**Kick-off: benchtop single wafer cleaner**

Small labs and mask shops clean one wafer at a time, and now move it wet from a cleaning bath to a separate dryer. Particles return on the way. They need a bench machine that takes one wafer or photomask in dry and gives it back clean and dry. We plan 40 machines a year.

**Work**
- Wafers of 300 mm (0.775 thick), 200 and 150; masks 152 and 177.4 mm square, up to 6.35 thick.
- Megasonic cleaning over the whole radius of a 300 wafer, and contact scrubbing from its centre to within 3 mm of its edge.
- Spin drying at 3,500 rpm or more; 10 wafers an hour.
- With the machine at rest, a 300 wafer lifts straight out with at least 5 mm clear all round.

**Place**
- Bench space 550 wide and 750 deep; 750 clear height. This holds when open for loading, too.
- At most 40 kg dry, so that two people can place it.

**Supplies on site**
- 230 V, 10 A, by an IEC C14 lead.
- Deionised water at 2 bar; the megasonic step needs 1.5 L/min.
- Dilute ammonia or peroxide at 1 bar from a separate box; use no more than 100 mL/min.
- Nitrogen at 2 bar, air at 5 to 5.5 bar.
- A separate 1 MHz, 60 W generator with a BNC lead.
- Gravity drain to a 1 inch NPT female fitting; house exhaust, at least 30 L/min, with a 1 inch NPT male end.

**Safety**
- Nobody can reach the work until it stands still, even after a mains failure. It stops from full speed within 3 s.
- Work must stay in its place if mains or air fails at full speed.
- Leaks must not reach the electrics.

---

**What the spinning wafer asks for**

Spinning sets the hardest case. I design for 4,000 rpm, or 419 rad/s, to have margin over 3,500. Chuck and wafer have an estimated inertia of 0.0036 kg m², so they store 0.5 × 0.0036 × 419² = 316 J. A 6.35 thick quartz mask of 177.4 (0.44 kg) makes it 0.0045 kg m² and 395 J. That energy must be braked, and kept behind a locked cover. Everything that touches the work must also stand water, ammonia and peroxide without shedding metal.

**One bowl, two tools that swing**

Separate washing and drying stations lose at once: two bowls, each 372 across outside, need 744 mm, and the bench gives 550 by 750. That leaves 6 for cabinet, controls and pipes. So one bowl, 362 inside, does all steps, and the wafer never moves wet.

The tools could run on straight slides, but each would need a long slot above a wet bowl. A swinging arm passes the deck through one round lip seal. I put two pivots on opposite sides, each 200 from the spindle. The nozzle swings 55 degrees, from 177 off the centre to just past it. Parked, both tools stay outside a circle of 158 radius, which leaves 8 mm round the wafer.

The layers follow from the bench up: electrics on a base plate at 43, a drive plate with its top at 180, the deck at 302, the cover to 413. Spindle, nozzle pivot and tub stand on the drive plate, so the path from nozzle to wafer is short. The brush's pivot rides on a lift that hangs from the same plate.

**Holding the wafer**

Gripping the edge alone would leave the wafer unsupported under a brush. A flat chuck of 214 diameter backs it, and vacuum inside a 120 ring holds it with 0.0113 m² × 51 kPa = 577 N. Six arms carry PEEK edge pins with 0.25 play a side. If vacuum goes, the wafer presses on a pin with 0.128 kg × 0.00025 m × 419² = 5.6 N. A chuck 40 K warmer adds up to 0.8 of play: 24 N, or 56 N for the thick mask. The pin's 2.3 neck must be worked out for that. Pins move inward for masks, and for wafers of 150 and 200, which lie within shallow engraved rings and would otherwise have vacuum alone.

The chuck is polypropylene (PP), so no metal touches the wafer. An arm pulls outward with about 126 N at 4,000 rpm, over a root of 14 × 9 mm: 1 MPa. A steel hub carries the chuck, because its seat on the spindle must stay square.

**Driving the spindle**

A motor in line with the spindle is simplest, but there are 127 mm between base and drive plate, and motor, encoder and shaft take 118. The vacuum connection would have 9 mm. The motor would also face 64 times its own inertia. I set the 400 W servo beside the spindle, with a toothed belt over pulleys of 28 and 42 teeth. That cuts the ratio to 29 and leaves the hollow spindle's lower end free for a vacuum coupling. Two 6002 bearings carry the spindle, and nitrogen purges a labyrinth above them.

**Scrubbing to the edge**

A roller across the whole wafer would reach 350 from its pivot, and the cover is 324 deep inside. A half-length roller does the same work, since the wafer turns under it. Its sponge is 154 long; the first nubs run 148.2 from the centre, 1.8 from the edge.

The roller works at the wafer's level but parks over the deck, 21 higher than the chuck, so it lifts by 25. An air cylinder pulls it down with 236 mm² × 0.5 MPa = 118 N, or about 104 after friction. Two springs push up with 56 to 78 N, so it rises when air fails. A knob behind the machine sets the lowest point over a range of 7 mm, for wafers and for 6.35 masks.

**Sound, chemistry and drying**

Water fills a PCTFE nozzle under a quartz resonator. A 10 degree taper leads the sound to a 4 mm orifice, 15 above the wafer. A flow switch releases the generator, to keep the transducer from running dry.

The chemical jet has a 0.4 orifice: 0.126 mm² × 14 m/s × 0.78 gives 83 mL/min at 1 bar. For drying, nitrogen blows and a 50 W lamp heats from behind a quartz window in the cover. Chemical, nitrogen and lamp all need proven exhaust flow.

**Keeping water from current**

Inside the cabinet, liquid fittings stand to the left of an upright splash wall, over a drip tray with a leak sensor; mains parts stand to the right. Of the fittings, only the chuck's vacuum coupling, which can carry water, sits above the dry side; it still needs a drip cup. The drain crosses above the dry side, so it is welded as far as its end outside. The PP deck grows as it warms: 200 mm × 40 K × 0.00013 = 1 mm at each pivot. The shaft seals therefore sit in holders that float 1.5 each way.

The cover's lock is shot by its spring and drawn by a coil, and only when the servo drive reports standstill. Without power it stays shut: the lock's auxiliary release lies behind the cabinet, whose walls have no hole for a key.

**Making 40 a year**

That volume doesn't carry moulds, so shapes must suit sheet, bar, tube or plate.
- Cabinet, base and brackets: 304 stainless, laser-cut, and folded except for the flat base. The cabinet is welded and polished. Its panels are too large to tumble, so their edges are broken by brush.
- Tub and cover: PP, mostly routed from sheet and plate, and hot-air welded. Shallow rebates locate the pieces. Seal seats in the deck are cut after welding, because welding moves them.
- Plates and housings: 6061 aluminium, milled, turned or laser-cut. Bearing seats need access from an end.
- Spindle and pivot shafts: stainless, turned and ground.
- Small wet parts: mostly PEEK, PVDF and PCTFE, turned or milled.

I buy motors, bearings, belts, valves, ejector, cylinder, guard lock, hinges, lamp, power supply and servo drive.

**Putting it together**

The base gets its feet, posts, splash wall, electrics and service panel. Spindle, motor, pivots and lift are built on the drive plate, each belt looped on before its motor's screws are tightened; the plate then goes onto the posts. The welded tub comes down over the three shafts, followed by seals, chuck, nozzle arm and brush. The cover is hinged on and its hoses are laid. The cabinet drops over everything and is screwed from below and at the rear.

**Check against the brief**

- Bench space: met. Width is 480 over the handles, of 550. Depth is 626 shut and 637 open, of 750, which leaves 113 for plugs. Height is 413 shut and 647 open, and about 661 at the cover's highest point on the way, of 750.
- Mass: estimated at 31 kg dry against 40; to be weighed.
- Work sizes: met for wafers and thick masks, but pins are changed by hand for masks and for wafers of 150 and 200, and brush depth for masks. These wafers, and masks thinner than the 3.5 high pins, can't be scrubbed, as the pins would stand in the brush's way; their programs leave the brush parked.
- Megasonic reach: met, as the nozzle runs from 177 off the centre to 0. Scrubbing: met, to 1.8 from the edge against 3; a warm chuck's play makes it 2.85, to be tested.
- Speed: the drive is laid out for 4,000 rpm, with the motor at 6,000 of its 6,500; balance to be tested.
- Lifting out: met, 8 mm clear against 5 once the wafer has risen above the edge pins.
- Ten wafers an hour, and dryness: to be tested.
- Stopping: 0.0045 × 419 / 1.15 N m = 1.6 s with the thick mask, against 3, by estimate; to be tested, also on the dynamic brake without mains.
- Locked access: missed if the spin belt breaks: standstill is read at the motor, so the lock could open over a spinning chuck. A speed sensor on the spindle must be added. Otherwise met by estimate. The lock is shot by its spring, but any 4 mm hexagon key in its auxiliary release draws the bolt at any speed, so the release can be reached only with the cabinet off. That takes 15 screws, or 150 s at 10 s each, against 1.6 s for stopping. With the cabinet off and power on, a key would still open a running machine; a cabinet switch in the stop loop must be added, and the mains lead must always be pulled before the first screw is loosened. Whether the 6 mm PP cover holds fragments of a broken wafer is to be tested.
- Work held when mains or air fails: to be tested. A check valve keeps the vacuum. Pins back it up for every size. On vacuum alone, a leak at speed could release wafers of 150 and 200, so the chuck has pin holes round these two as well. The machine can't tell whether the pins have been moved inward; if they haven't, such a wafer, or a mask, has vacuum alone. That is the weakest point of the holding scheme. It stays open: a sensor must find pins left in the outer holes before spinning.
- Water at 1.5 L/min from 2 bar: to be tested. Chemical: 83 mL/min by calculation, under 100.
- Current: met, 2.8 A for the servo and 0.8 A for the 24 V supply, together 3.6 of 10 A, through a C14 inlet. The generator's lead has its BNC socket.
- Nitrogen and air: ports are in place; the jet's flow, and the chuck's vacuum at 5 bar, are to be tested.
- Drain and exhaust: threads met, 1 inch NPT male and female. The exhaust switch makes at 0.9 m/s in a bore of 25, or 26 L/min, under the house's 30; to be tested.
- Leaks: the tray and wall are in place, but a drip cup under the vacuum coupling must be added; to be tested wet.

I accept two more limits. Quartz in the nozzle rules out hydrofluoric acid. Plastic lines and a lamp in the chamber rule out flammable solvents. The brush hangs from one end, on a spray bar of an estimated 23 N/mm, so its pressure is softer towards the wafer's centre; if tests find it too soft there, the bar must be deeper.

design.py (build123d, millimetres) builds the pieces and their assembly, and ends with product, the parts list, where each made piece names the folder of its shop programs. Its other words: bodies: what moves as one, the first standing still; joins: how the copies of a body hold; joints: a tree, each at 0 in the pose drawn; after: joints that move first; holds_by: the pair that keeps a setting, or hand, or load; stops: copies that meet at the end of a range; couples: gears, screws, belts and cables; springs: their two ends; order: each copy with the way it comes from, and how far; show: about six seconds of the product at work; yearly: how many are made in a year; spec: the ratings, loads, sizes and flows of such a product; drives: what moves each axis; tools: tool points with their payload; harnesses: wires and cables with their ends, holds and runs, cut to length; tolerances: datums, sizes and fits that matter, by piece. Part 1 of 7:

FILE: design.py
"""Benchtop single wafer cleaner: megasonic nozzle, roller brush and spin dryer in one bowl."""
from math import asin, atan2, cos, degrees, hypot, pi, radians, sin, sqrt, tan

from build123d import *


UP, DOWN, LEFT, RIGHT, FRONT, BACK = (0, 0, 1), (0, 0, -1), (-1, 0, 0), (1, 0, 0), (0, -1, 0), (0, 1, 0)

# Cabinet
WIDTH, HEIGHT, BEVEL = 476, 267, 26
HALF = WIDTH / 2
CABINET_Z = 43  # height of the feet
SHEET, BEND_R = 1.5, 1.5
EDGE_BREAK = 0.3  # on cut edges of sheet that is too large to tumble
RIM, SILL = 9, 18  # flanges at the top and the bottom
SEAM = 0.7  # a welded edge stands back so far from the corner, so that the inner edges meet
FACET_SEAM, FACET_TIP = 0.3, 2
SILL_HOLES, SILL_HOLE_IN = (-170, 0, 170), 11.5
HANDLE_W, HANDLE_H, HANDLE_Z, HANDLE_DEEP = 100, 40, 196, 18
HANDLE_CUT, HANDLE_BARB = (93, 33), 0.9
REAR_WINDOW = (384, 187)
WINDOW_SCREWS = [(x, z) for x in (-200, 200) for z in (30, 160)] + [(x, 204) for x in (-120, 120)]

# Console; its top has a frame of its own, with y = 0 at the cabinet
CONSOLE_W, CONSOLE_H, CONSOLE_SIDE, CONSOLE_OUT, CONSOLE_SLOPE = 212, 59, 92, 111, 13
CONSOLE_TAB, CONSOLE_EDGE_R = 18, 1
CONSOLE_SCREWS = [(x, z) for x in (-95, 95) for z in (13, 33)]
CONSOLE_FLOOR_Z, CONSOLE_FLOOR_IN, CONSOLE_BACK_H = 0.5, 3, 41
RIBBON_HOLE_D, RIBBON_HOLE_Z = 32, 29
OVERLAY_T, OVERLAY_MARGIN, KEY_RISE, KEY_FLANK = 0.3, 5, 0.15, 45  # a key's rise is its play over the switch
ARROW_KEY, WORD_KEY, MODE_KEY = 14, (15, 10), (17, 8)
DISPLAY_AT, DISPLAY_WINDOW = (-23, -45), (73, 25)
DISPLAY_PANE = (79, 31)
ARROW_KEYS = [(53, -27), (53, -65), (34, -46), (72, -46)]
WORD_KEYS = [(53, -46), (90, -27), (90, -65)]
MODE_KEYS = [(-81, -22 - 13 * k) for k in range(4)]
KEYS = ARROW_KEYS + WORD_KEYS + MODE_KEYS
KEYPAD_BOARD, KEYPAD_BOARD_Y, KEYPAD_DROP = (196, 72), -47, 16
KEYPAD_POSTS = [(x, y) for x in (-68, 22, 74) for y in (-15, -78)]
DISPLAY_HOLES = [(x, y) for x in (-37.5, 37.5) for y in (-15.5, 15.5)]
DISPLAY_POSTS = [(DISPLAY_AT[0] + x, DISPLAY_AT[1] + y) for x, y in DISPLAY_HOLES]
BOARD_T, BOARD_R, BOARD_HOLE, KEY_HOLE = 1.6, 3, 3.2, 9
DISPLAY_STAND, DISPLAY_HEADER, KEYPAD_HEADER_AT = 5, (-13, 15.5), (0, -47)

# Frame
BASE_T, BASE_INSET, BASE_CORNER, BASE_CHAMFER = 4, 5, 19, 0.5
FEET = [(x, y) for x in (-160, 160) for y in (-136, 150)]
POSTS, POST_D, POST_THREAD = [(x, y) for x in (-194, 194) for y in (-170, 170)], 20, 15
VENT, VENT_COLUMNS, VENT_ROWS = (5, 50, 2.5), [30 + 12 * k for k in range(9)], (-32, 32)
PLATE_W, PLATE_T, PLATE_TOP = 410, 10, 180
PLATE_Z = PLATE_TOP - PLATE_T

# Tub
AXIS_Y = 13  # spindle, bowl and cover lie so far behind the cabinet's middle
REBATE, REBATE_PLAY = 1, 0.2  # seats that locate the pieces of tub and cover for welding: depth, play a side
DECK_W, DECK_TOP, DECK_T, DECK_LIP, DECK_RECESS = 420, 302, 10, 5, 403
DECK_Z = DECK_TOP - DECK_T
NOZZLE_BAY, NOZZLE_BAY_TURN, BRUSH_BAY, BRUSH_BAY_AT = 36, 3, (44, 42, 6.5), (44.5, 7)  # in the mouth's rim
FINGER_BAY, FINGER_BAY_PCD, FINGER_BAY_ANGLE = 56, 304, 120  # two opposed bays let fingers or a wand under the wafer
MOUTH_D, MOUTH_BEVEL, BOWL_D, BOWL_T, BOWL_Z = 316, 4, 362, 5, 227
WELLS, WELL_R, WELL_DEEP = [(362, 196), (240, 326)], 6.5, 3  # the chamber's floor lies below the cover's seat, and reaches 1 under its walls
RINSE_BAY_X, RINSE_BAY_DEEP, RINSE_DRAIN = 161, 5, (163, BOWL_D - 2, 2.5)  # under the parked brush; its opening into the bowl: from x, diameter, corners
BOWL_H = DECK_Z + REBATE - BOWL_Z
FLOOR_Z, FLOOR_FALL = 243, 2  # top of the floor on the axis, and its fall to the rear in degrees
BOSS_D, BOSS_BORE, BOSS_Z, BOSS_TOP = 75, 63, 230, 255.5  # lower than the labyrinth cap, so that no water stands there
LEGS, LEG_D, LEG_THREAD, LEG_HOLE = [(x, y) for x in (-192, 192) for y in (-192, 192)], 25, 18, 8
DRAIN_AT, EXHAUST_AT, OUTLET_BORE = (0, 172), (-70, 110), 25
OUTLET_W, OUTLET_H, OUTLET_DROP, OUTLET_SPIGOT = 48, 44, 29, 3
OUTLET_FRONT, OUTLET_BACK, OUTLET_PAST = 18, 28, 10  # from where its bores cross: both faces, and the bores' ends
NPT_D, NPT_PITCH, NPT_TAPER, NPT_TIP, NPT_LONG, NPT_MALE = 33.4, 2.209, 1 / 16, 32.6, 22, 20  # 1 inch NPT, ASME B1.20.1
PIPE_SOCKET, EXHAUST_SWITCH_Y, EXHAUST_BAND, EXHAUST_FLAT = 14, 208, 20, 20  # both pipes are welded into their blocks
DRAIN_END, EXHAUST_END, ADAPTER_L, ADAPTER_SOCKET, EXHAUST_SOCKET_D = 272, 266, 44, 18, 44
STANDPIPE = (32, 3, 26)  # diameter, wall, length
PIPE_BORE = 24.3  # 1 inch pipe, schedule 80
GLAND_AT, GLAND_THREAD = (-160, 143), (20, 1.5)
GASKET_T, GASKET_INSIDE, GASKET_SUNK = 5, (407, 407, 8.5), 2.1  # the cabinet's rim squeezes it by 28%
GLAND_RING, HINGE_RING = (20, 1.5), (7, 1.5)  # seal the holes that pass the deck outside the bowl
GLAND_HOLES, GLAND_BORES = [(0, -4), (0, 4), (-4, 0), (4, 0)], (4, 4, 3, 4)  # nitrogen, chemical, lamp, brush water

# Cover
COVER_W, COVER_D, COVER_FRONT_H, COVER_BACK_H, COVER_T, COVER_R = 372, 336, 111, 101, 6, 5
GRIP_RECESS, GRIP_MOUTH, GRIP_Z, GRIP_SUNK, GRIP_DEEP = (125, 27), (100, 20), 52, 3, 20
HINGE_X, HINGE_Y, HINGE_BARREL, HINGE_LEAF = 150, 183, 13, (50, 25, 6)
HINGE_HOLES, HINGE_REACH = (-15, 15), 15
HINGE_BAR, COVER_OPEN = 15, 90
HINGE_SLEEVE, HINGE_NIP = (5.3, 7), 0.1  # the sleeves are so much shorter than the plastic is thick, and limit its squeeze
HINGE_PLATE = (46, 13, 3, 4)  # spreads the pull of a leaf's screws over the plastic: length, width, corners, thickness
INTERLOCK_AT, MAGNET_Z, MAGNET_BLOCK, MAGNET_POCKET = (133, -147.5), 9, (15, 8), (10.1, 5.1)
SWITCH, SWITCH_HOLES, SWITCH_THREAD = (36, 14, 8), [(-14, 0), (14, 0)], 6.8
LOCK_AT, LOCK_STROKE, BOLT, BOLT_Z = (162, -138), 10, (8, 10), -10  # the bolt's width and height; its axis under the deck
LOCK_SLOT, LOCK_SLOT_Y, LOCK_KERB = (26, 11, 3), -1.2, 3  # the slot leaves room for the tongue's arc; the kerb keeps the deck's water out
LOCK_HOLES, LOCK_BODY = [(x, y) for x in (-10, 10) for y in (-57, 11.5)], (30, -52, 7, 28)  # the body: width, from, to, height
RELEASE_AT, RELEASE_BOSS, RELEASE_KEY = (-36, -22), (10, 3), (4, 6)  # the lock's auxiliary release; its socket's flats and depth
TONGUE, TONGUE_EYE, TONGUE_PLAY, TONGUE_ROOF = (20, 6, 24), 12, 0.7, (30, 8, 12)  # width, thickness, reach under the deck; the roof's width, overhang, height
LAMP_Y, LAMP_D, LAMP_H, LAMP_THREAD, LAMP_RELIEF, LAMP_PAD_D, LAMP_PAD_T = -82, 68, 69, 60, 57, 50, 10
LAMP_ROOM, SOCKET_FOOT = 40, 3
LAMP_FLANGE, LAMP_FLOOR, LAMP_BOSS_H = 9, 13, 21  # depths under the boss's top
LAMP_SPACER = (3.2, 7, 8)  # the exhaust's draught passes between the hot boss and the cover
LAMP_NECK_RING, LAMP_NECK_BORE = (LAMP_RELIEF, 2), 60.2  # with the washers under the boss's screws it shuts vapour out of the lamp's room
LAMP_WINDOW, LAMP_SHIELD, LAMP_RING, LAMP_RING_ROOM = (55, 2), (52, 55, 40), (49, 3), 2.4
LAMP_GROMMET, LAMP_GROMMET_HOLES = (1, 5, 4), [(-1, 0), (1, 0)]  # each lead of 1.15 is gripped in a hole of its own
CUT_OUT_ANGLE, CUT_OUT_STUD, CUT_OUT_THREAD = 118, 8, 9.5
LAMP_SCREWS, SOCKET_SCREWS, LAMP_LEAD_HOLE = [(x, y) for x in (-10.5, 10.5) for y in (-10.5, 10.5)], [(-11, 0), (11, 0)], (0, 16.5)
JET_X, JET_Z, JET_DIP, JET_BLOCK = 11, 352, 29, (44, -10, 18)  # the block: width, underside, top
JET_MOUTH_Y, JET_INLET_Y = -36, -18  # from the cover's back; each elbow turns clear of it and of the other
JET_BORE, JET_RELIEF, JET_NOSE, JET_SHANK = 2.5, 4.6, 8, 14
GAS_ORIFICE = (0.6, 2)  # diameter and length; 9 L/min at 2 bar, a third of the flow that the exhaust switch proves
CHEMICAL_ORIFICE = (0.4, 2)  # meters 83 mL/min at 1 bar and holds the last drop
JET_OUTLET, JET_INLET = (6, 15, 19), (5, 6, 14)  # thread, its depth, depth of the passage

# Wafer and spindle
WAFER_D, WAFER_T, CHUCK_TOP = 300, 0.775, 281  # SEMI M1 wafer
CHUCK_D, CHUCK_T = 214, 9  # backs the wafer under the brush, and leaves 43 of its back free between the arms; evenly thick, it stays flat at speed
CHUCK_ARMS, CHUCK_ARM_ANGLE, CHUCK_REACH, CHUCK_ARM_W, CHUCK_ARM_ROOT = 6, 30, 156.5, 14, 10
EDGE_PIN, PIN_LEAD_IN, PIN_SHANK, PIN_NECK, PIN_SLOT, PIN_PLAY = (5, 3.5), 1, 7, (2.3, 1.3), (1, 0.8), 0.25  # the head's diameter and height
MASKS, MASK_PIN_PITCH = (152, 177.4), 80  # SEMI P1; the pins are moved inward for a mask, and end below its face
SMALL_WAFERS, SMALL_PIN_ANGLES, CENTRING_RING = (150, 200), (20, 30), (0.5, 0.3)  # the pins are moved inward for these too, clear of the masks' holes; a ring, so wide and deep, shows each one's place
WAND_SLOT, WAND_SLOT_R = 24, 67  # two slots, in line with the finger bays, let a wand or tweezers under a small wafer
CHUCK_RING, CHUCK_RING_WALL, CHUCK_RING_WIDE, CHUCK_RING_DEEP = (120, 3), 0.5, 3.6, 2.6  # hollow: 45 N press it flush, of the vacuum's 600 N at 51 kPa
CHUCK_GROOVES, CHUCK_GROOVE = (16, 35, 54), (2, 1)  # radii; width and depth
CHUCK_SKIRT = (79, 86, 32)  # bore, outside and depth
CHUCK_HUB, CHUCK_WEB, CHUCK_SCREW_SEAT = 23, 7.5, 4  # the hub's foot, its socket's end and its top, under the chuck's face
CHUCK_HUB_D, CHUCK_SPIGOT, CHUCK_FLANGE, CHUCK_SLOT, FLANGE_RING, FLANGE_GROOVE = 28, 20, (56, 4), 4, (26, 1.5), (26, 30)
INSERT, INSERT_PCD = (4, 5, 6), 44  # thread, outside, length
SPINDLE_D, NOSE_D, TAIL_D, SPINDLE_BORE, COLLAR_D, COLLAR_FLATS = 15, 12, 8, 4, 19, 16
SPINDLE_WAIST, SPINDLE_RELIEF, NOSE_GROOVE, CENTRE_HOLE, SPINDLE_KEY = 14.6, 13.4, 9.6, 5, (5, 14, 3)  # the keyway's width, length and depth
NOSE_RING, NOSE_RING_Z, NOSE_GAP, KEY_DROP, FLAT_RUN_OUT = (9, 1.5), 7, 1, 10, 3
SEAT_FIT, NOSE_FIT, SLIP_FIT, PILOT_FIT, PLASTIC_FIT = 0.01, -0.01, -0.03, -0.04, -0.05  # what a shaft has over its hole
SPINDLE_BEARING = (15, 32, 9, 20.4)  # 6002: bore, outside, width, inner ring
HOUSING_TOP, HOUSING_D, HOUSING_PILOT, HOUSING_FLANGE, HOUSING_PCD = 247, 56, 50, (88, 8), 74
CAP_T, CAP_PCD, CAP_GROOVE, CAP_RING, CAP_RING_Z = 10, 45, 59, (58.5, 2.5), (3, 6.3)
CAP_BORE, CAP_PLENUM, CAP_COLLAR, SCREW_SEAL = 20, 28, (30, 35, 9), (3.1, 6.4, 1)  # the collar's and the seal's bore, outside and height
PURGE_R, PURGE_ANGLE, PURGE_Z, PURGE_D, PURGE_FLAT, PURGE_THREAD, PURGE_SLOT, PURGE_RUN = 21, 60, 32, 5, 0.7, 6.3, (4, 2), 10
MOTOR_PLATE_Z, MOTOR_PLATE_T, MOTOR_PCD = 138, 6, 70
MOTOR_PLATE, MOTOR_PLATE_AT, MOTOR_PILOT, MOTOR_FLANGE, MOTOR_SLIDE = (180, 76, 8), (55, 0), 50, 7.5, 3
MOTOR_SPACERS = [(x, y) for x in (-27, 137) for y in (-29, 29)]
COUPLING_H, COUPLING_PCD, COUPLING_FLANGE, COUPLING_SEAL, COUPLING_SEAT = 32, 40, 6, (TAIL_D, 18, 5), 7
COUPLING_D, COUPLING_FLANGE_D = 26, 52
MOTOR_L, ENCODER_L = 68, 20
SPIN_BELT_Z, PULLEY_SCREW_Z, SPIN_PULLEY_HUB, PULLEY_SPACER = 156.5, -10, 28, (15.1, 20, 2)  # the spacer bears on the inner ring alone

# Toothed belts: pitch, width, teeth of belt, driven and driving pulley
SPIN_BELT = (3, 9, 100, 42, 28)  # HTD 3M; geared down, chuck and wafer are 30 times the motor's own inertia
PIVOT_BELT = (2, 6, 100, 60, 20)  # GT2
BRUSH_BELT = (2, 6, 55, 12, 12)  # GT2
TOOTH = {3: (0.38, 0.8, 1.15, 1.9), 2: (0.25, 0.4, 0.75, 1.15)}  # land inside the pitch line, back outside it, depth, width

# Pivots of both arms
REACH, PIVOT_BEARING_ANGLE, SWING = 200, 38, 55
PIVOT_X, PIVOT_DY = REACH * cos(radians(PIVOT_BEARING_ANGLE)), REACH * sin(radians(PIVOT_BEARING_ANGLE))
ARM_PIVOT, BRUSH_PIVOT = (-PIVOT_X, AXIS_Y - PIVOT_DY), (PIVOT_X, AXIS_Y + PIVOT_DY)
PIVOT_D, PIVOT_BORE, PIVOT_FLAT, PIVOT_TAIL = 20, 14, 9.5, 34
PIVOT_BEARING = (20, 32, 7, 23.8)  # 6804
PIVOT_HOUSING_D, PIVOT_HOUSING_H, PIVOT_FLANGE, PIVOT_SCREWS = 40, 42, (46, 6), 36
PIVOT_COLLAR = (PIVOT_HOUSING_H, PIVOT_HOUSING_H + 3)
PIVOT_BELT_Z, PULLEY_HUB, HUB_SCREW, SENSOR_R = -22, 11.5, 8, 32  # a pulley's hub ends, and its set screw lies, so far from the belt
STOP_D, STOP_R, STOP_ANGLE = 6, 27, 15.5  # at each end of the swing a finger stands at this angle from the pin, with half a degree to spare
STOP_AT = (-STOP_R * cos(radians(STOP_ANGLE)), -STOP_R * sin(radians(STOP_ANGLE)))
DOG_Z, DOG_T, DOG_D, DOG_FINGER, DOG_EARS, DOG_SLIT, DOG_SCREW_Y = -17, 6, 30, 8, (24, 18.5), 2, 14
LIP_SEAL, ROLLER_SEAL, SEAL_OVERSIZE = (20, 28, 4), (6, 10, 2), 0.2
SEAL_HOLDER, HOLDER_RING, HOLDER_GROOVE = (PIVOT_D + 0.2, 31.5, 5.3), (26, 1.5), (25.8, 29.8, 1.1)  # bore, outside, height
SEAL_FLOAT, SEAL_END_PLAY, SEAL_COLLAR_D = 1.5, 0.1, 42  # at 60 C the deck has grown 1 past each shaft
SEAL_THREAD, SEAL_NUT_L, SEAL_NUT_FLANGE, SEAL_NUT_NECK, SEAL_SPANNER = (36, 1.5), 7.5, 1.5, (34, 1.5), (2.5, 2, 30)
HUB_D, HUB_H, HUB_PCD, HUB_ANGLES, HUB_SEAT, HUB_THREAD = 36, 10, 28, (150, 240, 330), (6, 3), 9.8  # the seat: a screw head's counterbore
STEPPER_HOLES = 31  # NEMA 17
PRESS = 0.02  # interference of pins and bearing rings in aluminium

# Nozzle arm
ARM_PARK, NOZZLE_AT = 52, (REACH, 1.5)  # from the wafer's centre; parked, the arm lies along the cover's wall
ARM_Z, ARM_H, ARM_W, ARM_NOSE, ARM_LID_T, ARM_FOOT = 306, 66, 40, 32, 4, 4
ARM_LID_SCREWS, ARM_LID_THREAD = [(22, -12), (22, 15), (215, -15), (215, 15)], 8
ARM_CHANNEL, CHANNEL_BENDS = (40, 47.5), [(70, 10), (166, 10)]  # its depths at the pivot and at the nozzle; where it turns
ARM_WEEP, ARM_WEEP_AT, ARM_BUNG_Z, ARM_BUNDLE = 6, (150, 10), 6, 7.8
ARM_BELLY, ARM_CHIN, ARM_BROW, ARM_NOSE_R = 12, 14, 11, 14
NOZZLE_GAP, NOZZLE_D, NOZZLE_CONE, NOZZLE_SEAT, NOZZLE_H, NOZZLE_THREAD = 15, 32, 22, 43, 55, 27
NOZZLE_Z = CHUCK_TOP + 1 + NOZZLE_GAP
NOZZLE_SHOULDER = NOZZLE_Z + NOZZLE_CONE - ARM_Z
NOZZLE_PORT, NOZZLE_FLAT = (8, 1), NOZZLE_D / 2 - 2
NOZZLE_INLET_Z, NOZZLE_TURN, NOZZLE_SCREW_Z = 34.5, -14, 20
NOZZLE_CHAMBER, NOZZLE_ORIFICE, NOZZLE_LAND, NOZZLE_TAPER, NOZZLE_RELIEF, NOZZLE_SPOUT = 16, 4, 4, 10, 27.4, (7, 15)
BLEED_R, BLEED_HOLES, BLEED_STEP, BLEED_GAP = 9, (1, 2), 36, 0.4  # the gap under the resonator leads air to the bleed
RESONATOR, RESONATOR_RING, RESONATOR_GROOVE, RING_SEAT = (25, 3), (20, 1.5), (20, 24), 1.15  # RING_SEAT: depth of a face seat for a cord of 1.5
CAP_ROOM, CAP_LEAD_HOLE, CAP_SPANNER = (20, 9), 5, (2.5, 2, 16)  # the pin spanner's holes: diameter, depth, circle
LEAD_GROMMET = (1.8, CAP_LEAD_HOLE, 4)

# Brush and its lift
LIFT, BRUSH_D, BRUSH_WORK = 25, 20, 55
BRUSH_OFFSET, ROLLER_OFFSET = 7, 10.5  # of motor and spray bar, and of the roller, which parks between the deck's mouth and the cover's wall
BRUSH_FROM, BRUSH_TO = 51, 205  # along the arm; it scrubs from the centre to 2 from the wafer's edge
HEAD_Z, HEAD_D, HEAD_H, HEAD_FOOT = 330, 42, 48, 6
ROLLER_Z = CHUCK_TOP + BRUSH_D / 2 + LIFT - HEAD_Z  # in the head's frame
CASE_X, CASE_L, CASE_W, CASE_CHIN, CASE_FLOOR, CASE_LID_T = 24, 14, 28, (14, 8), 3, 8  # the chin, so wide and so far under the roller's axis, dips outside the chuck
LID_RELIEF = (3.5, 4.5)  # beyond this thickness the lid ends so far under the roller's axis, and the edge pins pass below it
CASE_POCKET, CASE_WAIST, CASE_STEP, CASE_GASKET, BELT_TAKE_UP = 12, 9.5, 4.5, (1, 0.8), 1  # the gasket, free and squeezed
SPRAY_BAR, SPRAY_BAR_Z = (10, -6, 20), 10  # width, and underside and top from its bore
BRACKET_W, BRACKET_T, BRACKET_FOOT, BRACKET_HOOK, BRACKET_SCREW_Y, BRACKET_THREAD = 14, 10, 5, (2, 3), 11, 13.5
SPRAY_BORE, SPRAY_BORE_FROM, SPRAY_PLUG, SPRAY_HOLES = 4, 8, 13, [16 + 25 * k for k in range(6)]
SPRAY_RESTRICTOR = 1  # in the bar's fitting: 0.6 L/min at 2 bar
JOURNAL_D, INNER_JOURNAL, OUTER_JOURNAL_D, MANDREL_D, MANDREL_NOSE, CASE_PILOT = 6.1, (3, 3), 5, 10, (8, 4), 6
DRIVE_TANG, MANDREL_PROUD = (5, 3, 7.5), 0.7  # the tang's width, thickness and length
NUB, NUB_PITCH, NUBS_ROUND, NUB_START = (4, 2.5), 3, 6, 2.5  # a nub's diameter and height; the rows stand closer than a nub is wide, so their tracks overlap
SPONGE_BORE, KNURL = 9, 15  # the sponge is stretched by a tenth, over a knurl of this length at the driven end
HOSE_GROMMET, MOTOR_ROOM, HEAD_RING = (4, 8, 4), (17.5, 33), (18, 1.5)
BUNG_Z, BUNG_H, BUNG_RIB, BUNG_LEADS_AT = 4, 6, (0.3, 1.6), (-2, 3)
CARRIAGE_TOP, CARRIAGE_BOSS, BUSH_D, ROD_THREAD = 168, 25, 14, 12
ROD_D, ROD_SIDE, ROD_PLACES, CYLINDER_PLACE = 10, -44, (-10, 70), 30  # in the pivot's frame
CYLINDER_L, CYLINDER_STROKE, CYLINDER_NECK, TIE_T = 67, 30, 6, 8  # ISO 21287
CYLINDER_W, CYLINDER_PORTS, TIE_PLATE, ROD_LAND = 35.5, (6, CYLINDER_L - 6), (100, 38, 5), 12
DEPTH_STOP, OVERTRAVEL = (CYLINDER_PLACE + 13, ROD_SIDE), 1  # set once, with the carriage down: it lands on the cylinder before the brush's case can reach the chuck
RAMP_AT, RAMP_H, RAMP_RUN, EAR = (22, -68), 9.5, 4, (18, 12)  # the carriage's ear, so wide and reaching so far past the setting screw, has a ramp of 45 degrees
SETTING_RISE, SETTING_RANGE, SETTING_TIP, SETTING_THREAD, SETTING_L, SETTING_KNOB = 4.5, 6, 3, 36, 148, (20, 10)
SETTING_BLOCK, SETTING_BLOCK_GAP, SETTING_NUT, SETTING_SCREWS = (16, 30, 8), 5, 16, (6, 24)  # the block: width, length, depth under the screw
TIE_TOP = CARRIAGE_TOP - PLATE_T - CYLINDER_STROKE - CYLINDER_NECK - CYLINDER_L
SETTING_Z = CARRIAGE_TOP - PLATE_T - LIFT + SETTING_RISE

# Services
PANEL_W, PANEL_H, FLANGE = 416, 212, 16
PANEL_Y = HALF - SHEET
PANEL_FOOT_SCREWS = (-60, 20, 100)
MANIFOLD, MANIFOLD_Z, LIQUID_X, GAS_X = (110, 50, 28), 78, -132, 5
STATIONS, MANIFOLD_SCREWS, MANIFOLD_SCREW_Z = (-32, 0, 32), (-48, 48), 6
VALVE_SCREWS, VALVE_PORTS = [(-9, -9), (9, -39)], (-17, -31)
VALVE_SEATS = [(x, y) for x in STATIONS for y in VALVE_PORTS]
G18, G14 = (9.73, 0.907), (13.16, 1.337)  # pipe threads G1/8 and G1/4
PIPE_PORT = {G18: (8.8, 7.5, 11), G14: (11.8, 9, 13)}  # core hole, depths of thread and core hole
PASSAGE_D, GALLERY_D, VALVE_PORT_D, BLEED_D, VALVE_RING = 5, 8, 4.5, 3, (6, 1.5)
VALVE_THREAD, MANIFOLD_THREAD, M5_PORT_DEEP = 8, 9.5, 5
INLET_DEEP, OUTLET_DEEP, GALLERY_DEEP = 2.5 - VALVE_PORTS[0], MANIFOLD[1] + VALVE_PORTS[1] + 2.5, MANIFOLD[0] / 2 + 3
INLET_AT, FAN_AT, RF_AT, DSUB_AT, STOP_LOOP_AT = (100, 60), (158, 60), (70, 165), (115, 165), (160, 165)
FAN, FAN_T, FAN_HOLES, GRILLE_HOLE, GRILLE = 60, 25, 50, 5, [(24, 10), (38, 16), (52, 22)]  # the grille: each circle's diameter and holes
INLET_HOLES, UNIT_HOLES, PIPE_HOLES, FITTING_HOLE = [(-20, 0), (20, 0)], [(0, -16), (0, 16)], (37, 48), 24
RF_INSULATOR = (2.1, 7, 17)  # 50 ohm in PTFE
WALL_X, WALL_L, WALL_H, WALL_SCREWS = -75, 424, 124, (-180, -80)
SUPPLY_AT, CONTROLLER_AT, FLOW_SWITCH_AT = (90, 64), (-122, 66), (-16, 49)
SUPPLY_HOLES, CONTROLLER, CONTROLLER_HOLES, CONTROLLER_STAND = (117, 77), (160, 100), (75, 90), 10
DRIVE_X, DRIVE_Y, DRIVE_Z, DRIVE_HOLES = 180, -132, 47, 156
BUFFER, BUFFER_AT = (15, 25, 6), (22, DRIVE_Y)  # diameter, height, stud; it props the servo drive's free end
RAIL_AT, RAIL_L, RAIL_H, RAIL_SCREWS = (22, 92), 130, 7.5, (-58, 58)
EJECTOR_AT, EARTH_STUDS, EARTH_LUGS, STUD_D = (-12, -30), [(120, 195), (152, 178), (170, 191)], (2, 2, 1), 4  # studs for the mains, the frame and the cabinet
PANEL_BOND_AT, PLATE_BOND_AT, SILL_BOND_AT, EARTH_BLADE = (172, 115), (125, 196), (195, SILL_HOLE_IN), (7, 0, 12)
TRAY_CORNERS = [(WALL_X - 3.2, -52), (WALL_X - 3.2, PANEL_Y - 3), (-204, PANEL_Y - 3), (-204, 183), (-179, 183), (-179, 158), (-146, 158), (-146, -52)]
TRAY_H, TRAY_FLOOR, TRAY_RIM, TRAY_BOSS, TRAY_SCREWS, SENSOR_FOOT = 15, 8, 3, 12, (40, 196), 2
TRAY_SLEEVE = (4.3, 7)  # the screws clamp the splash wall's foot through it, not the plastic
GUTTER_X, GUTTER, GUTTER_FLOOR, SUMP, SUMP_AT, SUMP_FLOOR = -101, (-40, TRAY_SCREWS[1], 8), 7, (46, 24), (-118, TRAY_SCREWS[1]), 6  # the gutter: from, to, width
COCK_AT, COCK_HOLE = (-132, TRAY_SCREWS[1]), 18  # the sump is emptied under the base's rear edge
EJECTOR_H, EJECTOR_PORTS, BRACKET_SCREWS, WALL_BUSH_AT = 26, (-24, 24), (-60, 60), (190, 102)
SENSOR_BUSH_AT, SENSOR_BUSH_D, LOOM_SLOT, LOOM_SLOT_AT = (-60, 13), 12, (22, 124), (-30, -116)
LIFT_WINDOW, LIFT_WINDOW_AT = (130, 51, 8), (22, 0)
VACUUM_GROMMET, VACUUM_GROMMETS, SILENCER, SILENCER_X = (6, 10, 4), [(-8, -42), (10, -42)], (13, 20), 37
TRAP_AT, TRAP_PORTS, TRAP_HOLES, TRAP_SOCKET = (-130, 168), (-9, 9), (-22, 22), (13, 14)
FILTER_AT, FILTER_PORTS, FILTER_HOLES, FILTER_SOCKET = (-172, 163), (-7, 7), (-17, 17), (9, 12)
BREAKER_AT, BREAKER, BREAKER_NECK, BREAKER_TABS, BREAKER_TAB_L = (22, 20), (15, 24, 32), (12, 1), (6, -6), 9  # the body: width, height, depth
HOSE_WINDOW, HOSE_WINDOW_AT = (85, 150), (-137.5, 80)
PLATE_GROMMETS = [(-156, 168), (-134, 166), (-190, 118), (55, 120)]  # brush water, chemical, nitrogen, purge
FLOW_BODY, COIL_FRONT, SUPPLY_PITCH = (22, 64, 6), sum(VALVE_PORTS) / 2 - 11.5, 9.5  # the body's diameter, length and tube
LOCK_WASHER = (4.3, 8, 0.5)
INLET_PINS, LUG_T, TIE_MOUNT, STEPPER_SOCKET, EJECTOR_SOCKET = [(-7, -15.5), (7, -15.5), (0, -11.5)], 0.8, (12.5, 3.5), (-26, 0, 29), (0, -8, 34)
CONTACTOR, TERMINAL = (45, 58, 57, (-17, -4, 6, 16)), (5, 48, 36, (0,))  # width, height, depth, poles
CONTACTOR_X, TERMINAL_X = -28, [16 + 5.2 * k for k in range(6)]  # the terminals are bridged in pairs: L, N, earth
SERVO_SOCKETS = {"mains": ((-15, -10, 168), 15.8, 15.4, 8.2), "motor": ((-42, -10, 168), 20.8, 15.4, 8.2),
                 "encoder": ((-17, 10, 168), 10.4, 7.4, 6.2), "control": ((28, 10, 168), 20.3, 6.2, 5.2)}

# The controller's headers: family, place on the board, turn, and nets from pin 1
# +24V is always on; +24V_M and +24V_LAMP come through the contactor; a net that ends in _N is switched to ground
# Each has a series or pin count of its own, so that no lead fits another's place; only the steppers' two are alike, pin for pin
HEADERS = {
    "J1": ("Mini-Fit", (71, 11.9), 90, ["+24V_IN", "+24V_IN", "LOOP_SHUT", "+24V_SWITCHED", "GND", "GND", "CONTACTOR_N", None]),
    "J2": ("Micro-Fit", (-60, 40.5), 0, ["GND", None, "+24V", "ARM_HOME", "ARM_B2", "ARM_B1", "ARM_A1", "ARM_A2"]),
    "J3": ("Micro-Fit", (-27, 40.5), 0, ["GND", None, "+24V", "SWING_HOME", "SWING_B2", "SWING_B1", "SWING_A1", "SWING_A2"]),
    "J4": ("XH", (14.5, 41), 0, ["COVER", "+24V", None, None, "STOP_LOOP", "COVER_SHUT"]),
    "J5": ("XH", (36, 41), 0, ["STOP_LOOP", "+24V", "RF_ENABLE", "RF_COMMON", "GND", "RS485_A", "RS485_B"]),
    "J6": ("Micro-Fit", (60, 40.5), 0, ["+24V_LAMP", "LAMP_N"]),
    "J7": ("IDC", (-72, -14), 0, ["+5V", "GND", "SCL", "GND", "SDA", "GND", "KEY_INT", "KEY_RESET", "+5V", "GND"]),
    "J8": ("XH", (-54, -41), 0, ["SERVO_ON_N", "+24V", "GND", "RS485_A", "RS485_B", "SERVO_READY", "STANDSTILL", None]),
    "J9": ("XH", (-22, -41), 0, ["+24V", "VACUUM", "GND", "+24V", "LEAK", "GND", "FLOW", "+24V_M", "RELEASE_N"]),
    "J10": ("XH", (15, -41), 0, ["LIFT_UP", "+24V", None, "BRUSH_1", "BRUSH_2"]),
    "J11": ("Micro-Fit", (48, -40.5), 0, ["PURGE", "NOZZLE_WATER_N", "BRUSH_WATER_N", "CHEMICAL_N", "LIFT_N", "NITROGEN_N", "EJECTOR_N", "FAN_N",
                                          "+24V", "+24V_M", "+24V_M", "EXHAUST", "+24V_M", "EXHAUST", "+24V", "+24V"]),
    "J12": ("Micro-Fit", (-11.5, 40.5), 0, ["+24V", "UNLOCK_N", "COVER_SHUT", "LOOP_SHUT"]),
    "J13": ("XH", (-43.5, 41), 0, ["+24V", "GND", "+24V_M", "EXHAUST"]),
}

# Metric screws: pitch, clearance hole, socket head's diameter, key, nut across flats, nut's height
METRIC = {2: (0.4, 2.4, 3.8, 1.5, 4, 1.6), 3: (0.5, 3.4, 5.5, 2.5, 5.5, 2.4), 4: (0.7, 4.5, 7, 3, 7, 3.2), 5: (0.8, 5.5, 8.5, 4, 8, 4.7),
          6: (1, 6.6, 10, 5, 10, 5.2), 8: (1.25, 9, 13, 6, 13, 6.8)}
THIN_NUT = {4: 2, 5: 2.5, 8: 4}  # heights
CLINCH = {3: (4.2, 6.3, 1.5), 4: (5.4, 7.9, 2), 8: (10.5, 12.7, 5.5)}  # hole, body, height

STANDING = (Align.CENTER, Align.CENTER, Align.MIN)
CUT = Mode.SUBTRACT


# Features that many pieces share
def polar(r, angle):
    return r * cos(radians(angle)), r * sin(radians(angle))


def circle_of(d, count, start=0):
    return [polar(d / 2, start + 360 * k / count) for k in range(count)]


def grid(dx, dy, at=(0, 0)):
    return [(at[0] + i * dx / 2, at[1] + j * dy / 2) for i in (-1, 1) for j in (-1, 1)]


def facing(at, way):
    """The place whose z axis points that way."""
    return Location(Plane(at, z_dir=way))


def disc(d, z0, z1, at=((0, 0),), mode=Mode.ADD):
    with Locations(*[(x, y, z0) for x, y in at]):
        Cylinder(d / 2, z1 - z0, align=STANDING, mode=mode)


def bore(d, z0, z1, at=((0, 0),)):
    disc(d, z0, z1, at, CUT)


def block(x0, x1, y0, y1, z0, z1, mode=Mode.ADD):
    with Locations((x0, y0, z0)):
        Box(x1 - x0, y1 - y0, z1 - z0, align=Align.MIN, mode=mode)


def peg(d, length, way, *starts, mode=Mode.ADD):
    with Locations(*[facing(start, way) for start in starts]):
        Cylinder(d / 2, length, align=STANDING, mode=mode)


def drill(d, depth, way, *starts):
    peg(d, depth, way, *starts, mode=CUT)


def tap(m, depth, way, *starts):
    """A blind thread, with its core hole three pitches deeper."""
    pitch = METRIC[m][0]
    drill(m, depth, way, *starts)
    drill(m - pitch, depth + 3 * pitch, way, *starts)


def pipe_port(size, way, *starts):
    core, threaded, deep = PIPE_PORT[size]
    drill(size[0], threaded, way, *starts)
    drill(core, deep, way, *starts)


def lead_in(d, size, way, *mouths, angle=45):
    """Widens the mouths of holes by size a side."""
    with Locations(*[facing(mouth, way) for mouth in mouths]):
        Cone(d / 2 + size, d / 2, size / tan(radians(angle)), align=STANDING, mode=CUT)


def pad(w, h, r, z0, z1, at=((0, 0),), mode=Mode.ADD, plane=Plane.XY):
    """A prism with round corners; an obround if r is half of its narrow side."""
    with BuildSketch(plane.offset(z0)) as outline:
        with Locations(*at):
            if 2 * r < min(w, h):
                RectangleRounded(w, h, r)
            else:
                SlotOverall(max(w, h), min(w, h), rotation=0 if w > h else 90)
    extrude(outline.sketch, z1 - z0, mode=mode)


def hexagon(flats, z0, z1, mode=Mode.ADD):
    with BuildSketch(Plane.XY.offset(z0)) as outline:
        RegularPolygon(flats / 2, 6, major_radius=False)
    extrude(outline.sketch, z1 - z0, mode=mode)


def prism(corners, z0, z1, plane=Plane.XY, mode=Mode.ADD):
    with BuildSketch(plane.offset(z0)) as outline:
        Polygon(*corners, align=None)
    extrude(outline.sketch, z1 - z0, dir=plane.z_dir, mode=mode)


def turned(*corners, mode=Mode.ADD):
    """A profile of (radius, z), revolved about z."""
    with BuildSketch(Plane.XZ) as profile:
        Polygon(*corners, align=None)
    revolve(profile.sketch, Axis.Z, mode=mode)


def weld_seat(d, *places):
    bore(d + 2 * REBATE_PLAY, 0, REBATE, places)


def seat_d(ring_size):
    return ring_size[0] + 2 * ring_size[1]


def ring_seat(ring_size, z, places):
    """Seats for an O-ring, sunk in a face at that height."""
    bore(seat_d(ring_size), z - RING_SEAT, z, places)


def groove(inside, outside, z0, z1):
    turned((inside / 2, z0), (outside / 2, z0), (outside / 2, z1), (inside / 2, z1), mode=CUT)


def setback(angle):
    """From the corner of a bend's outer faces to where its radius begins."""
    return (BEND_R + SHEET) * tan(radians(angle / 2))


def folded(corners, z0, z1, plane):
    """Bent sheet whose outer face runs through the corners, turning right at each."""
    outer = [Vector(*corner) for corner in corners]
    normals = [(b - a).normalized().rotate(Axis.Z, -90) for a, b in zip(outer, outer[1:])]
    inner = [p + (m + n) * (SHEET / (1 + m.dot(n))) for p, m, n in zip(outer, normals[:1] + normals, normals + normals[-1:])]
    with BuildSketch(plane.offset(z0)) as section:
        Polygon(*inner, *outer[::-1], align=None)
        for line, radius in ((outer, BEND_R + SHEET), (inner, BEND_R)):
            fillet([section.vertices().sort_by_distance(p)[0] for p in line[1:-1]], radius)
    extrude(section.sketch, z1 - z0, dir=plane.z_dir)


def deburred(blank, *holes):
    """The panel with its edges broken on the outside: round its outline, and at the holes of those diameters."""
    with BuildPart() as panel:
        add(blank)
        borders = {face: face.outer_wire().edges() for face in panel.faces()}
        skin = [panel.faces().filter_by_position(Axis.Y, -0.1, 0.1).sort_by(SortBy.AREA)[-1]]
        for face in skin:  # on round the bends
            for edge in borders[face]:
                skin += [other for other, border in borders.items()
                         if edge in border and other not in skin and other.normal_at(edge @ 0.5).get_angle(face.normal_at(edge @ 0.5)) < 1]
        edges = [edge for face in skin for edge in borders[face]]
        outline = ShapeList(edge for edge in edges if edges.count(edge) == 1 and edge.length > RIM)
        rims = [edge for edge in skin[0].edges() if edge.is_closed and round(2 * edge.radius, 2) in holes]
        if rounds := outline.filter_by(GeomType.CIRCLE) + rims:
            chamfer(rounds, EDGE_BREAK)  # runs on along the sides of windows and slots
        for face in skin:
            for edge in outline.filter_by(GeomType.LINE):
                if edge in borders[face] and panel.part.is_inside(edge.center(), 0.01):
                    with Locations(Plane(edge.center(), x_dir=face.normal_at(edge.center()), z_dir=edge.tangent_at())):
                        Box(EDGE_BREAK * sqrt(2), EDGE_BREAK * sqrt(2), edge.length, rotation=(0, 0, 45), mode=CUT)
    return panel.part


def belt_centres(belt):
    pitch, _, teeth, driven, driving = belt
    spare = pitch * (teeth - (driven + driving) / 2) / 4
    return spare + sqrt(spare ** 2 - (pitch * (driven - driving) / pi) ** 2 / 8)


SPIN_CENTRES, PIVOT_CENTRES, BRUSH_CENTRES = map(belt_centres, (SPIN_BELT, PIVOT_BELT, BRUSH_BELT))
BELT_LEAN = degrees(asin((ROLLER_OFFSET - BRUSH_OFFSET) / BRUSH_CENTRES))
BRUSH_MOTOR_Z = ROLLER_Z + BRUSH_CENTRES * cos(radians(BELT_LEAN))
COVER_SLOPE = degrees(atan2(COVER_FRONT_H - COVER_BACK_H, COVER_D))
CONSOLE_BOW = CONSOLE_OUT - CONSOLE_SIDE
CONSOLE_R = (CONSOLE_W ** 2 / 4 + CONSOLE_BOW ** 2) / (2 * CONSOLE_BOW)


def floor_top(y):
    return FLOOR_Z - (y - AXIS_Y) * tan(radians(FLOOR_FALL))


def outlet_z(at):
    return floor_top(at[1]) - BOWL_T / cos(radians(FLOOR_FALL)) - OUTLET_DROP


# The modules' frames in the product
FRONT_WALL, RIGHT_WALL, REAR_WALL, LEFT_WALL = [Rot(0, 0, turn) * Pos(0, -HALF, CABINET_Z) for turn in (0, 90, 180, 270)]
CONSOLE_TOP = Pos(0, 0, CONSOLE_H) * Rot(CONSOLE_SLOPE, 0, 0)
KEYPAD = FRONT_WALL * CONSOLE_TOP
BASE = Pos(0, 0, CABINET_Z)
SPINDLE = Pos(0, AXIS_Y, 0)
SPIN_MOTOR = SPINDLE * Pos(SPIN_CENTRES, 0, MOTOR_PLATE_Z)
ARM_DRIVE = Pos(*ARM_PIVOT, PLATE_TOP) * Rot(0, 0, 90)
BRUSH_DRIVE = Pos(*BRUSH_PIVOT, CARRIAGE_TOP) * Rot(0, 0, -90)
LIFT_FRAME = Pos(*BRUSH_PIVOT, 0) * Rot(0, 0, -90)
RAMP = LIFT_FRAME * Pos(*RAMP_AT, SETTING_Z) * Rot(0, 0, 90)  # on the setting screw's axis, at the ear's rear edge
SETTING = RAMP * Pos(0, SETTING_RISE - RAMP_H + SETTING_TIP / 2) * Rot(-90, 0, 0)
SETTING_MOUNT = RAMP * Pos(0, SETTING_BLOCK_GAP)
ARM = Pos(*ARM_PIVOT, ARM_Z) * Rot(0, 0, PIVOT_BEARING_ANGLE + ARM_PARK)
NOZZLE = ARM * Pos(*NOZZLE_AT, NOZZLE_Z - ARM_Z) * Rot(0, 0, NOZZLE_TURN)
BRUSH = Pos(*BRUSH_PIVOT, HEAD_Z) * Rot(0, 0, -90)
ACROSS_BRUSH = BRUSH * Location(Plane.YZ)  # z runs along the arm, y up
COVER = Pos(0, AXIS_Y, DECK_TOP)
ROOF = Pos(0, 0, (COVER_FRONT_H + COVER_BACK_H) / 2 - COVER_T) * Rot(-COVER_SLOPE, 0, 0)  # underside of the cover's top
LAMP = COVER * ROOF * Pos(0, LAMP_Y - AXIS_Y, REBATE - LAMP_PAD_T - LAMP_SPACER[2])
MAGNET = COVER * facing((INTERLOCK_AT[0], COVER_T - REBATE - COVER_D / 2, MAGNET_Z), BACK)
INTERLOCK = Pos(*INTERLOCK_AT, DECK_Z) * Rot(0, 0, 90)  # under the magnet, and along its axis
LOCK = Pos(*LOCK_AT, DECK_Z)
STANDPIPE_FOOT = Pos(*EXHAUST_AT, outlet_z(EXHAUST_AT) + OUTLET_DROP + OUTLET_SPIGOT)
JETS = Pos(JET_X, AXIS_Y + COVER_D / 2 - COVER_T, JET_Z)
PANEL = Pos(0, PANEL_Y, CABINET_Z)
SPLASH_WALL = Pos(WALL_X, 0, CABINET_Z) * Rot(0, 0, 90)  # x runs to the rear, the dry side is -y
LIQUID, GAS = [Pos(x, PANEL_Y - SHEET, MANIFOLD_Z) for x in (LIQUID_X, GAS_X)]
CONTROLLER_FRAME = SPLASH_WALL * Pos(CONTROLLER_AT[0], SHEET - CONTROLLER_STAND, CONTROLLER_AT[1]) * Rot(90, 0, 0)
DRIVE_BRACKET = Pos(DRIVE_X + SHEET, DRIVE_Y, CABINET_Z) * Rot(0, 0, 90)


def plan(frame, points):
    """Where points of a module's frame lie in the product's plan."""
    return [tuple((frame * Pos(*point)).position)[:2] for point in points]


# Cabinet. A panel's origin is the middle of its lower outer edge; the inside lies toward +y
def wall_section(sill):
    return [(SILL, 0)] * sill + [(0, 0), (0, HEIGHT - BEVEL), (BEVEL, HEIGHT), (BEVEL + RIM, HEIGHT)]


def wall(half_width, sill=True, gap=0):
    """Wall, shoulder and mitred rim."""
    folded(wall_section(sill), -half_width, half_width, Plane.YZ)
    start, end, below = BEVEL + setback(45), BEVEL + RIM, setback(45) / sqrt(2)
    top_bend = [(BEVEL - below + y, HEIGHT - below + z) for y, z in ((-2, 2), (2, -2), (RIM, -2), (RIM, 2))]
    for side in (-1, 1):
        prism([(side * (HALF - start - gap), start), (side * (HALF - end - gap), end), (side * HALF, end), (side * HALF, start)], HEIGHT - 3, HEIGHT, mode=CUT)
        if gap:
            prism(top_bend, *sorted((side * (HALF - start - gap), side * HALF)), Plane.YZ, CUT)
    if sill:
        bore(CLINCH[4][0], 0, SHEET, [(x, SILL_HOLE_IN) for x in SILL_HOLES])


def corner_strips(sill=True):
    """Both upright corners, each with its triangular facet folded in at the top."""
    edge, strip, slant, knee = HALF - BEVEL, BEVEL * sqrt(2), BEVEL * sqrt(1.5), HEIGHT - BEVEL
    lean = degrees(atan2(1, sqrt(2)))
    with BuildPart(mode=Mode.PRIVATE) as corner:
        folded([(HALF - SEAM / sqrt(2), BEVEL - SEAM / sqrt(2)), (edge, 0), (edge - 5, 0)], 0, knee - setback(45), Plane.XY)
        if sill:  # a relief parts this bend from the sill's
            with Locations(Pos(edge, 0) * Rot(0, 0, 45)):
                block(-RIM, setback(45), -RIM, RIM, 0, setback(90), CUT)
        middle = Vector(HALF - BEVEL / 2, BEVEL / 2, knee)
        across = Plane(middle, x_dir=(-1, 1, 0), z_dir=(1, 1, 0))
        folded([(0, -5), (0, 0), polar(slant - FACET_TIP, 90 - lean)], setback(45) - strip / 2, strip / 2 - SEAM, across)
        facet = Plane(middle, x_dir=(1, 1, 0), z_dir=(1, -1, 1))
        root, tip = setback(lean), slant - 2 * FACET_SEAM
        for side in (-1, 1):
            prism([(side * (tip - root) / sqrt(3), root), (0, tip), (side * strip, tip), (side * strip, root)], -2, 1, facet, CUT)
    add(corner.part)
    add(corner.part.mirror(Plane.YZ))


def front_blank():
    with BuildPart() as panel:
        wall(HALF - BEVEL - setback(45))
        corner_strips()
        drill(METRIC[4][1], SHEET, BACK, *[(x, 0, z) for x, z in CONSOLE_SCREWS])
        drill(RIBBON_HOLE_D, SHEET, BACK, (0, 0, RIBBON_HOLE_Z))
    return panel.part


def make_front_panel():
    return deburred(front_blank())


def rear_blank():
    with BuildPart() as panel:
        wall(HALF - BEVEL - setback(45), sill=False)
        corner_strips(sill=False)
        pad(REAR_WINDOW[0], 2 * REAR_WINDOW[1], 6, -SHEET, 0, mode=CUT, plane=Plane.XZ)
        drill(METRIC[4][1] + 0.5, SHEET, BACK, *[(x, 0, z) for x, z in WINDOW_SCREWS])
    return panel.part


def make_rear_panel():
    return deburred(rear_blank())

def side_blank():
    with BuildPart() as panel:
        wall(HALF - BEVEL - SEAM, gap=FACET_SEAM)
        pad(*HANDLE_CUT, 1, -SHEET, 0, [(0, HANDLE_Z)], CUT, Plane.XZ)
    return panel.part


def make_side_panel():
    return deburred(side_blank())


def right_side_blank():
    plain = side_blank()
    with BuildPart() as panel:
        add(plain)
        bore(STUD_D, 0, SHEET, [SILL_BOND_AT])
    return panel.part


def make_right_side_panel():
    return deburred(right_side_blank())


def make_side_handle():
    w, h = HANDLE_CUT[0] - 0.4, HANDLE_CUT[1] - 0.4
    with BuildPart() as handle:
        pad(HANDLE_W, HANDLE_H, 2, 0, 2)
        chamfer(handle.edges().group_by(Axis.Z)[-1], 0.8)
        pad(w, h, 1.5, -HANDLE_DEEP, 0)
        pad(w - 4, h - 4, 2, 2 - HANDLE_DEEP, -2, mode=CUT)
        pad(w - 4, h - 8, 3, -2, 2, [(0, -2)], CUT)  # leaves a lip for the fingers
        for half, reach, plane in ((w / 2, 8, Plane.XZ), (h / 2, 25, Plane.YZ)):  # barbs on all four sides
            for side in (-1, 1):
                prism([(side * half, -SHEET - 0.05), (side * (half + HANDLE_BARB), -SHEET - 0.05), (side * half, -8)], -reach, reach, plane)
    return handle.part


def snap_bush(hole):
    r = hole / 2
    with BuildPart() as bush:
        turned((r - 2, 1.5), (r + 2, 1.5), (r + 2, 0), (r, 0), (r, -SHEET), (r + 0.5, -SHEET), (r - 0.5, -6), (r - 2, -6))
    return bush.part


# Console
def console_outline(inset, rear, stretch=1.0):
    """Seen from above; stretch lays it on the slope."""
    half, radius = CONSOLE_W / 2 - inset, CONSOLE_R - inset
    side = CONSOLE_OUT - CONSOLE_R + sqrt(radius ** 2 - half ** 2)
    with BuildSketch(mode=Mode.PRIVATE) as outline:
        with BuildLine():
            Polyline((half, -side * stretch), (half, -rear), (-half, -rear), (-half, -side * stretch))
            ThreePointArc((-half, -side * stretch), (0, (inset - CONSOLE_OUT) * stretch), (half, -side * stretch))
        make_face()
        fillet(outline.vertices().group_by(Axis.Y)[0], max(BEND_R + SHEET - inset, BEND_R))
    return outline.sketch


def console_blank():
    with BuildPart() as blank:
        extrude(console_outline(0, 0.4, 1 / cos(radians(CONSOLE_SLOPE))), SHEET, dir=DOWN)
        pad(DISPLAY_PANE[0] + 0.4, DISPLAY_PANE[1] + 0.4, 2, -SHEET, 0, [DISPLAY_AT], CUT)
        bore(KEY_HOLE, -SHEET, 0, KEYS)
        bore(CLINCH[3][0], -SHEET, 0, KEYPAD_POSTS)
    return blank.part


def make_console_top():
    blank = console_blank()
    with BuildPart() as top:
        add(blank)
        fillet(top.faces().sort_by(Axis.Z)[-1].outer_wire().edges(), CONSOLE_EDGE_R)
    return top.part


def make_console_skirt():
    opening = CONSOLE_W / 2 - CONSOLE_TAB
    with BuildPart() as outside:
        extrude(console_outline(0, 0), CONSOLE_H - SHEET - 1, dir=UP)
        fillet(outside.edges().filter_by(Axis.Z).group_by(Axis.Y)[-1], BEND_R + SHEET)
        split(bisect_by=Plane(CONSOLE_TOP).offset(-SHEET), keep=Keep.BOTTOM)
    with BuildPart() as skirt:
        thicken(outside.faces().filter_by(lambda face: abs(face.normal_at().Z) < 0.01), -SHEET)
        block(-opening, opening, -SHEET, 0, 0, CONSOLE_H, CUT)
        drill(CLINCH[4][0], SHEET, FRONT, *[(x, 0, z) for x, z in CONSOLE_SCREWS])
    return skirt.part


def make_console_floor():
    """Its back stands before the skirt's tabs and carries the nuts that draw the console to the cabinet."""
    half, back = CONSOLE_W / 2 - CONSOLE_FLOOR_IN, -SHEET
    with BuildPart() as floor:
        extrude(Pos(0, 0, CONSOLE_FLOOR_Z) * console_outline(CONSOLE_FLOOR_IN, 2 * CONSOLE_FLOOR_IN), SHEET, dir=UP)
        folded([(back, CONSOLE_BACK_H), (back, CONSOLE_FLOOR_Z), (-8, CONSOLE_FLOOR_Z)], -half, half, Plane.YZ)
        pad(RIBBON_HOLE_D + 10, 2 * (CONSOLE_BACK_H - RIBBON_HOLE_Z) + RIBBON_HOLE_D + 3, 5, 0, 2 * SHEET, [(0, CONSOLE_BACK_H)], CUT, Plane.XZ)
        drill(CLINCH[4][0], 2 * SHEET, FRONT, *[(x, 0, z) for x, z in CONSOLE_SCREWS])
    return floor.part


def key_pillows(inset, z, mode=Mode.ADD):
    """The embossed keys, from that height."""
    with BuildSketch(Plane.XY.offset(z)) as keys:
        with Locations(*ARROW_KEYS):
            Circle(ARROW_KEY / 2 - inset)
        for places, (w, h) in ((WORD_KEYS, WORD_KEY), (MODE_KEYS, MODE_KEY)):
            with Locations(*places):
                RectangleRounded(w - 2 * inset, h - 2 * inset, 3 - inset)
    extrude(keys.sketch, KEY_RISE, taper=KEY_FLANK, mode=mode)


PILLOW_WALL = OVERLAY_T * tan(radians(45 - KEY_FLANK / 2))


def make_keypad_overlay():
    with BuildPart() as overlay:
        extrude(console_outline(OVERLAY_MARGIN, OVERLAY_MARGIN, 1 / cos(radians(CONSOLE_SLOPE))), OVERLAY_T, dir=UP)
        fillet(overlay.edges().filter_by(Axis.Z).group_by(Axis.Y)[-1], 4)
        pad(*DISPLAY_WINDOW, 3, 0, OVERLAY_T, [DISPLAY_AT], CUT)
        key_pillows(0, OVERLAY_T)
        key_pillows(PILLOW_WALL, 0, CUT)
    return overlay.part


def make_display_window():
    with BuildPart() as pane:
        pad(*DISPLAY_PANE, 2, -SHEET, 0)
    return pane.part


def make_keypad_board():
    with BuildPart() as board:
        pad(*KEYPAD_BOARD, BOARD_R, 0, BOARD_T, [(0, KEYPAD_BOARD_Y)])
        bore(BOARD_HOLE, 0, BOARD_T, KEYPAD_POSTS)
        bore(2.2, 0, BOARD_T, DISPLAY_POSTS)
    return board.part


def make_key_switch():
    with BuildPart() as switch:
        pad(6, 6, 0.3, 0, 3.6)
        turned((0, 0), (1.75, 0), (1.5, KEYPAD_DROP), (0, KEYPAD_DROP))
    return switch.part


def make_display():
    with BuildPart() as module:
        block(-40, 40, -18, 18, -BOARD_T, 0)
        bore(2.5, -BOARD_T, 0, DISPLAY_HOLES)
        pad(71.3, 24.3, 0.5, 0, 7.6)
        pad(66, 18, 1, 5, 7.6, mode=CUT)
        pad(40.6, 2.5, 0.3, -BOARD_T - DISPLAY_STAND, -BOARD_T, [DISPLAY_HEADER])  # strip of 16 pins
    return module.part


def make_display_glass():
    with BuildPart() as glass:
        pad(66, 18, 1, 5, 7.4)
    return glass.part


# Cover, in the frame of its footprint's middle
def cover_wall(x0, x1, y0, y1):
    block(x0, x1, y0, y1, 0, COVER_FRONT_H)
    split(bisect_by=Plane(ROOF).offset(REBATE), keep=Keep.BOTTOM)


def side_rebates(y):
    with Locations(*[(side * COVER_W / 2, y) for side in (-1, 1)]):
        Box(2 * COVER_T, 2 * REBATE, COVER_FRONT_H, align=STANDING, mode=CUT)
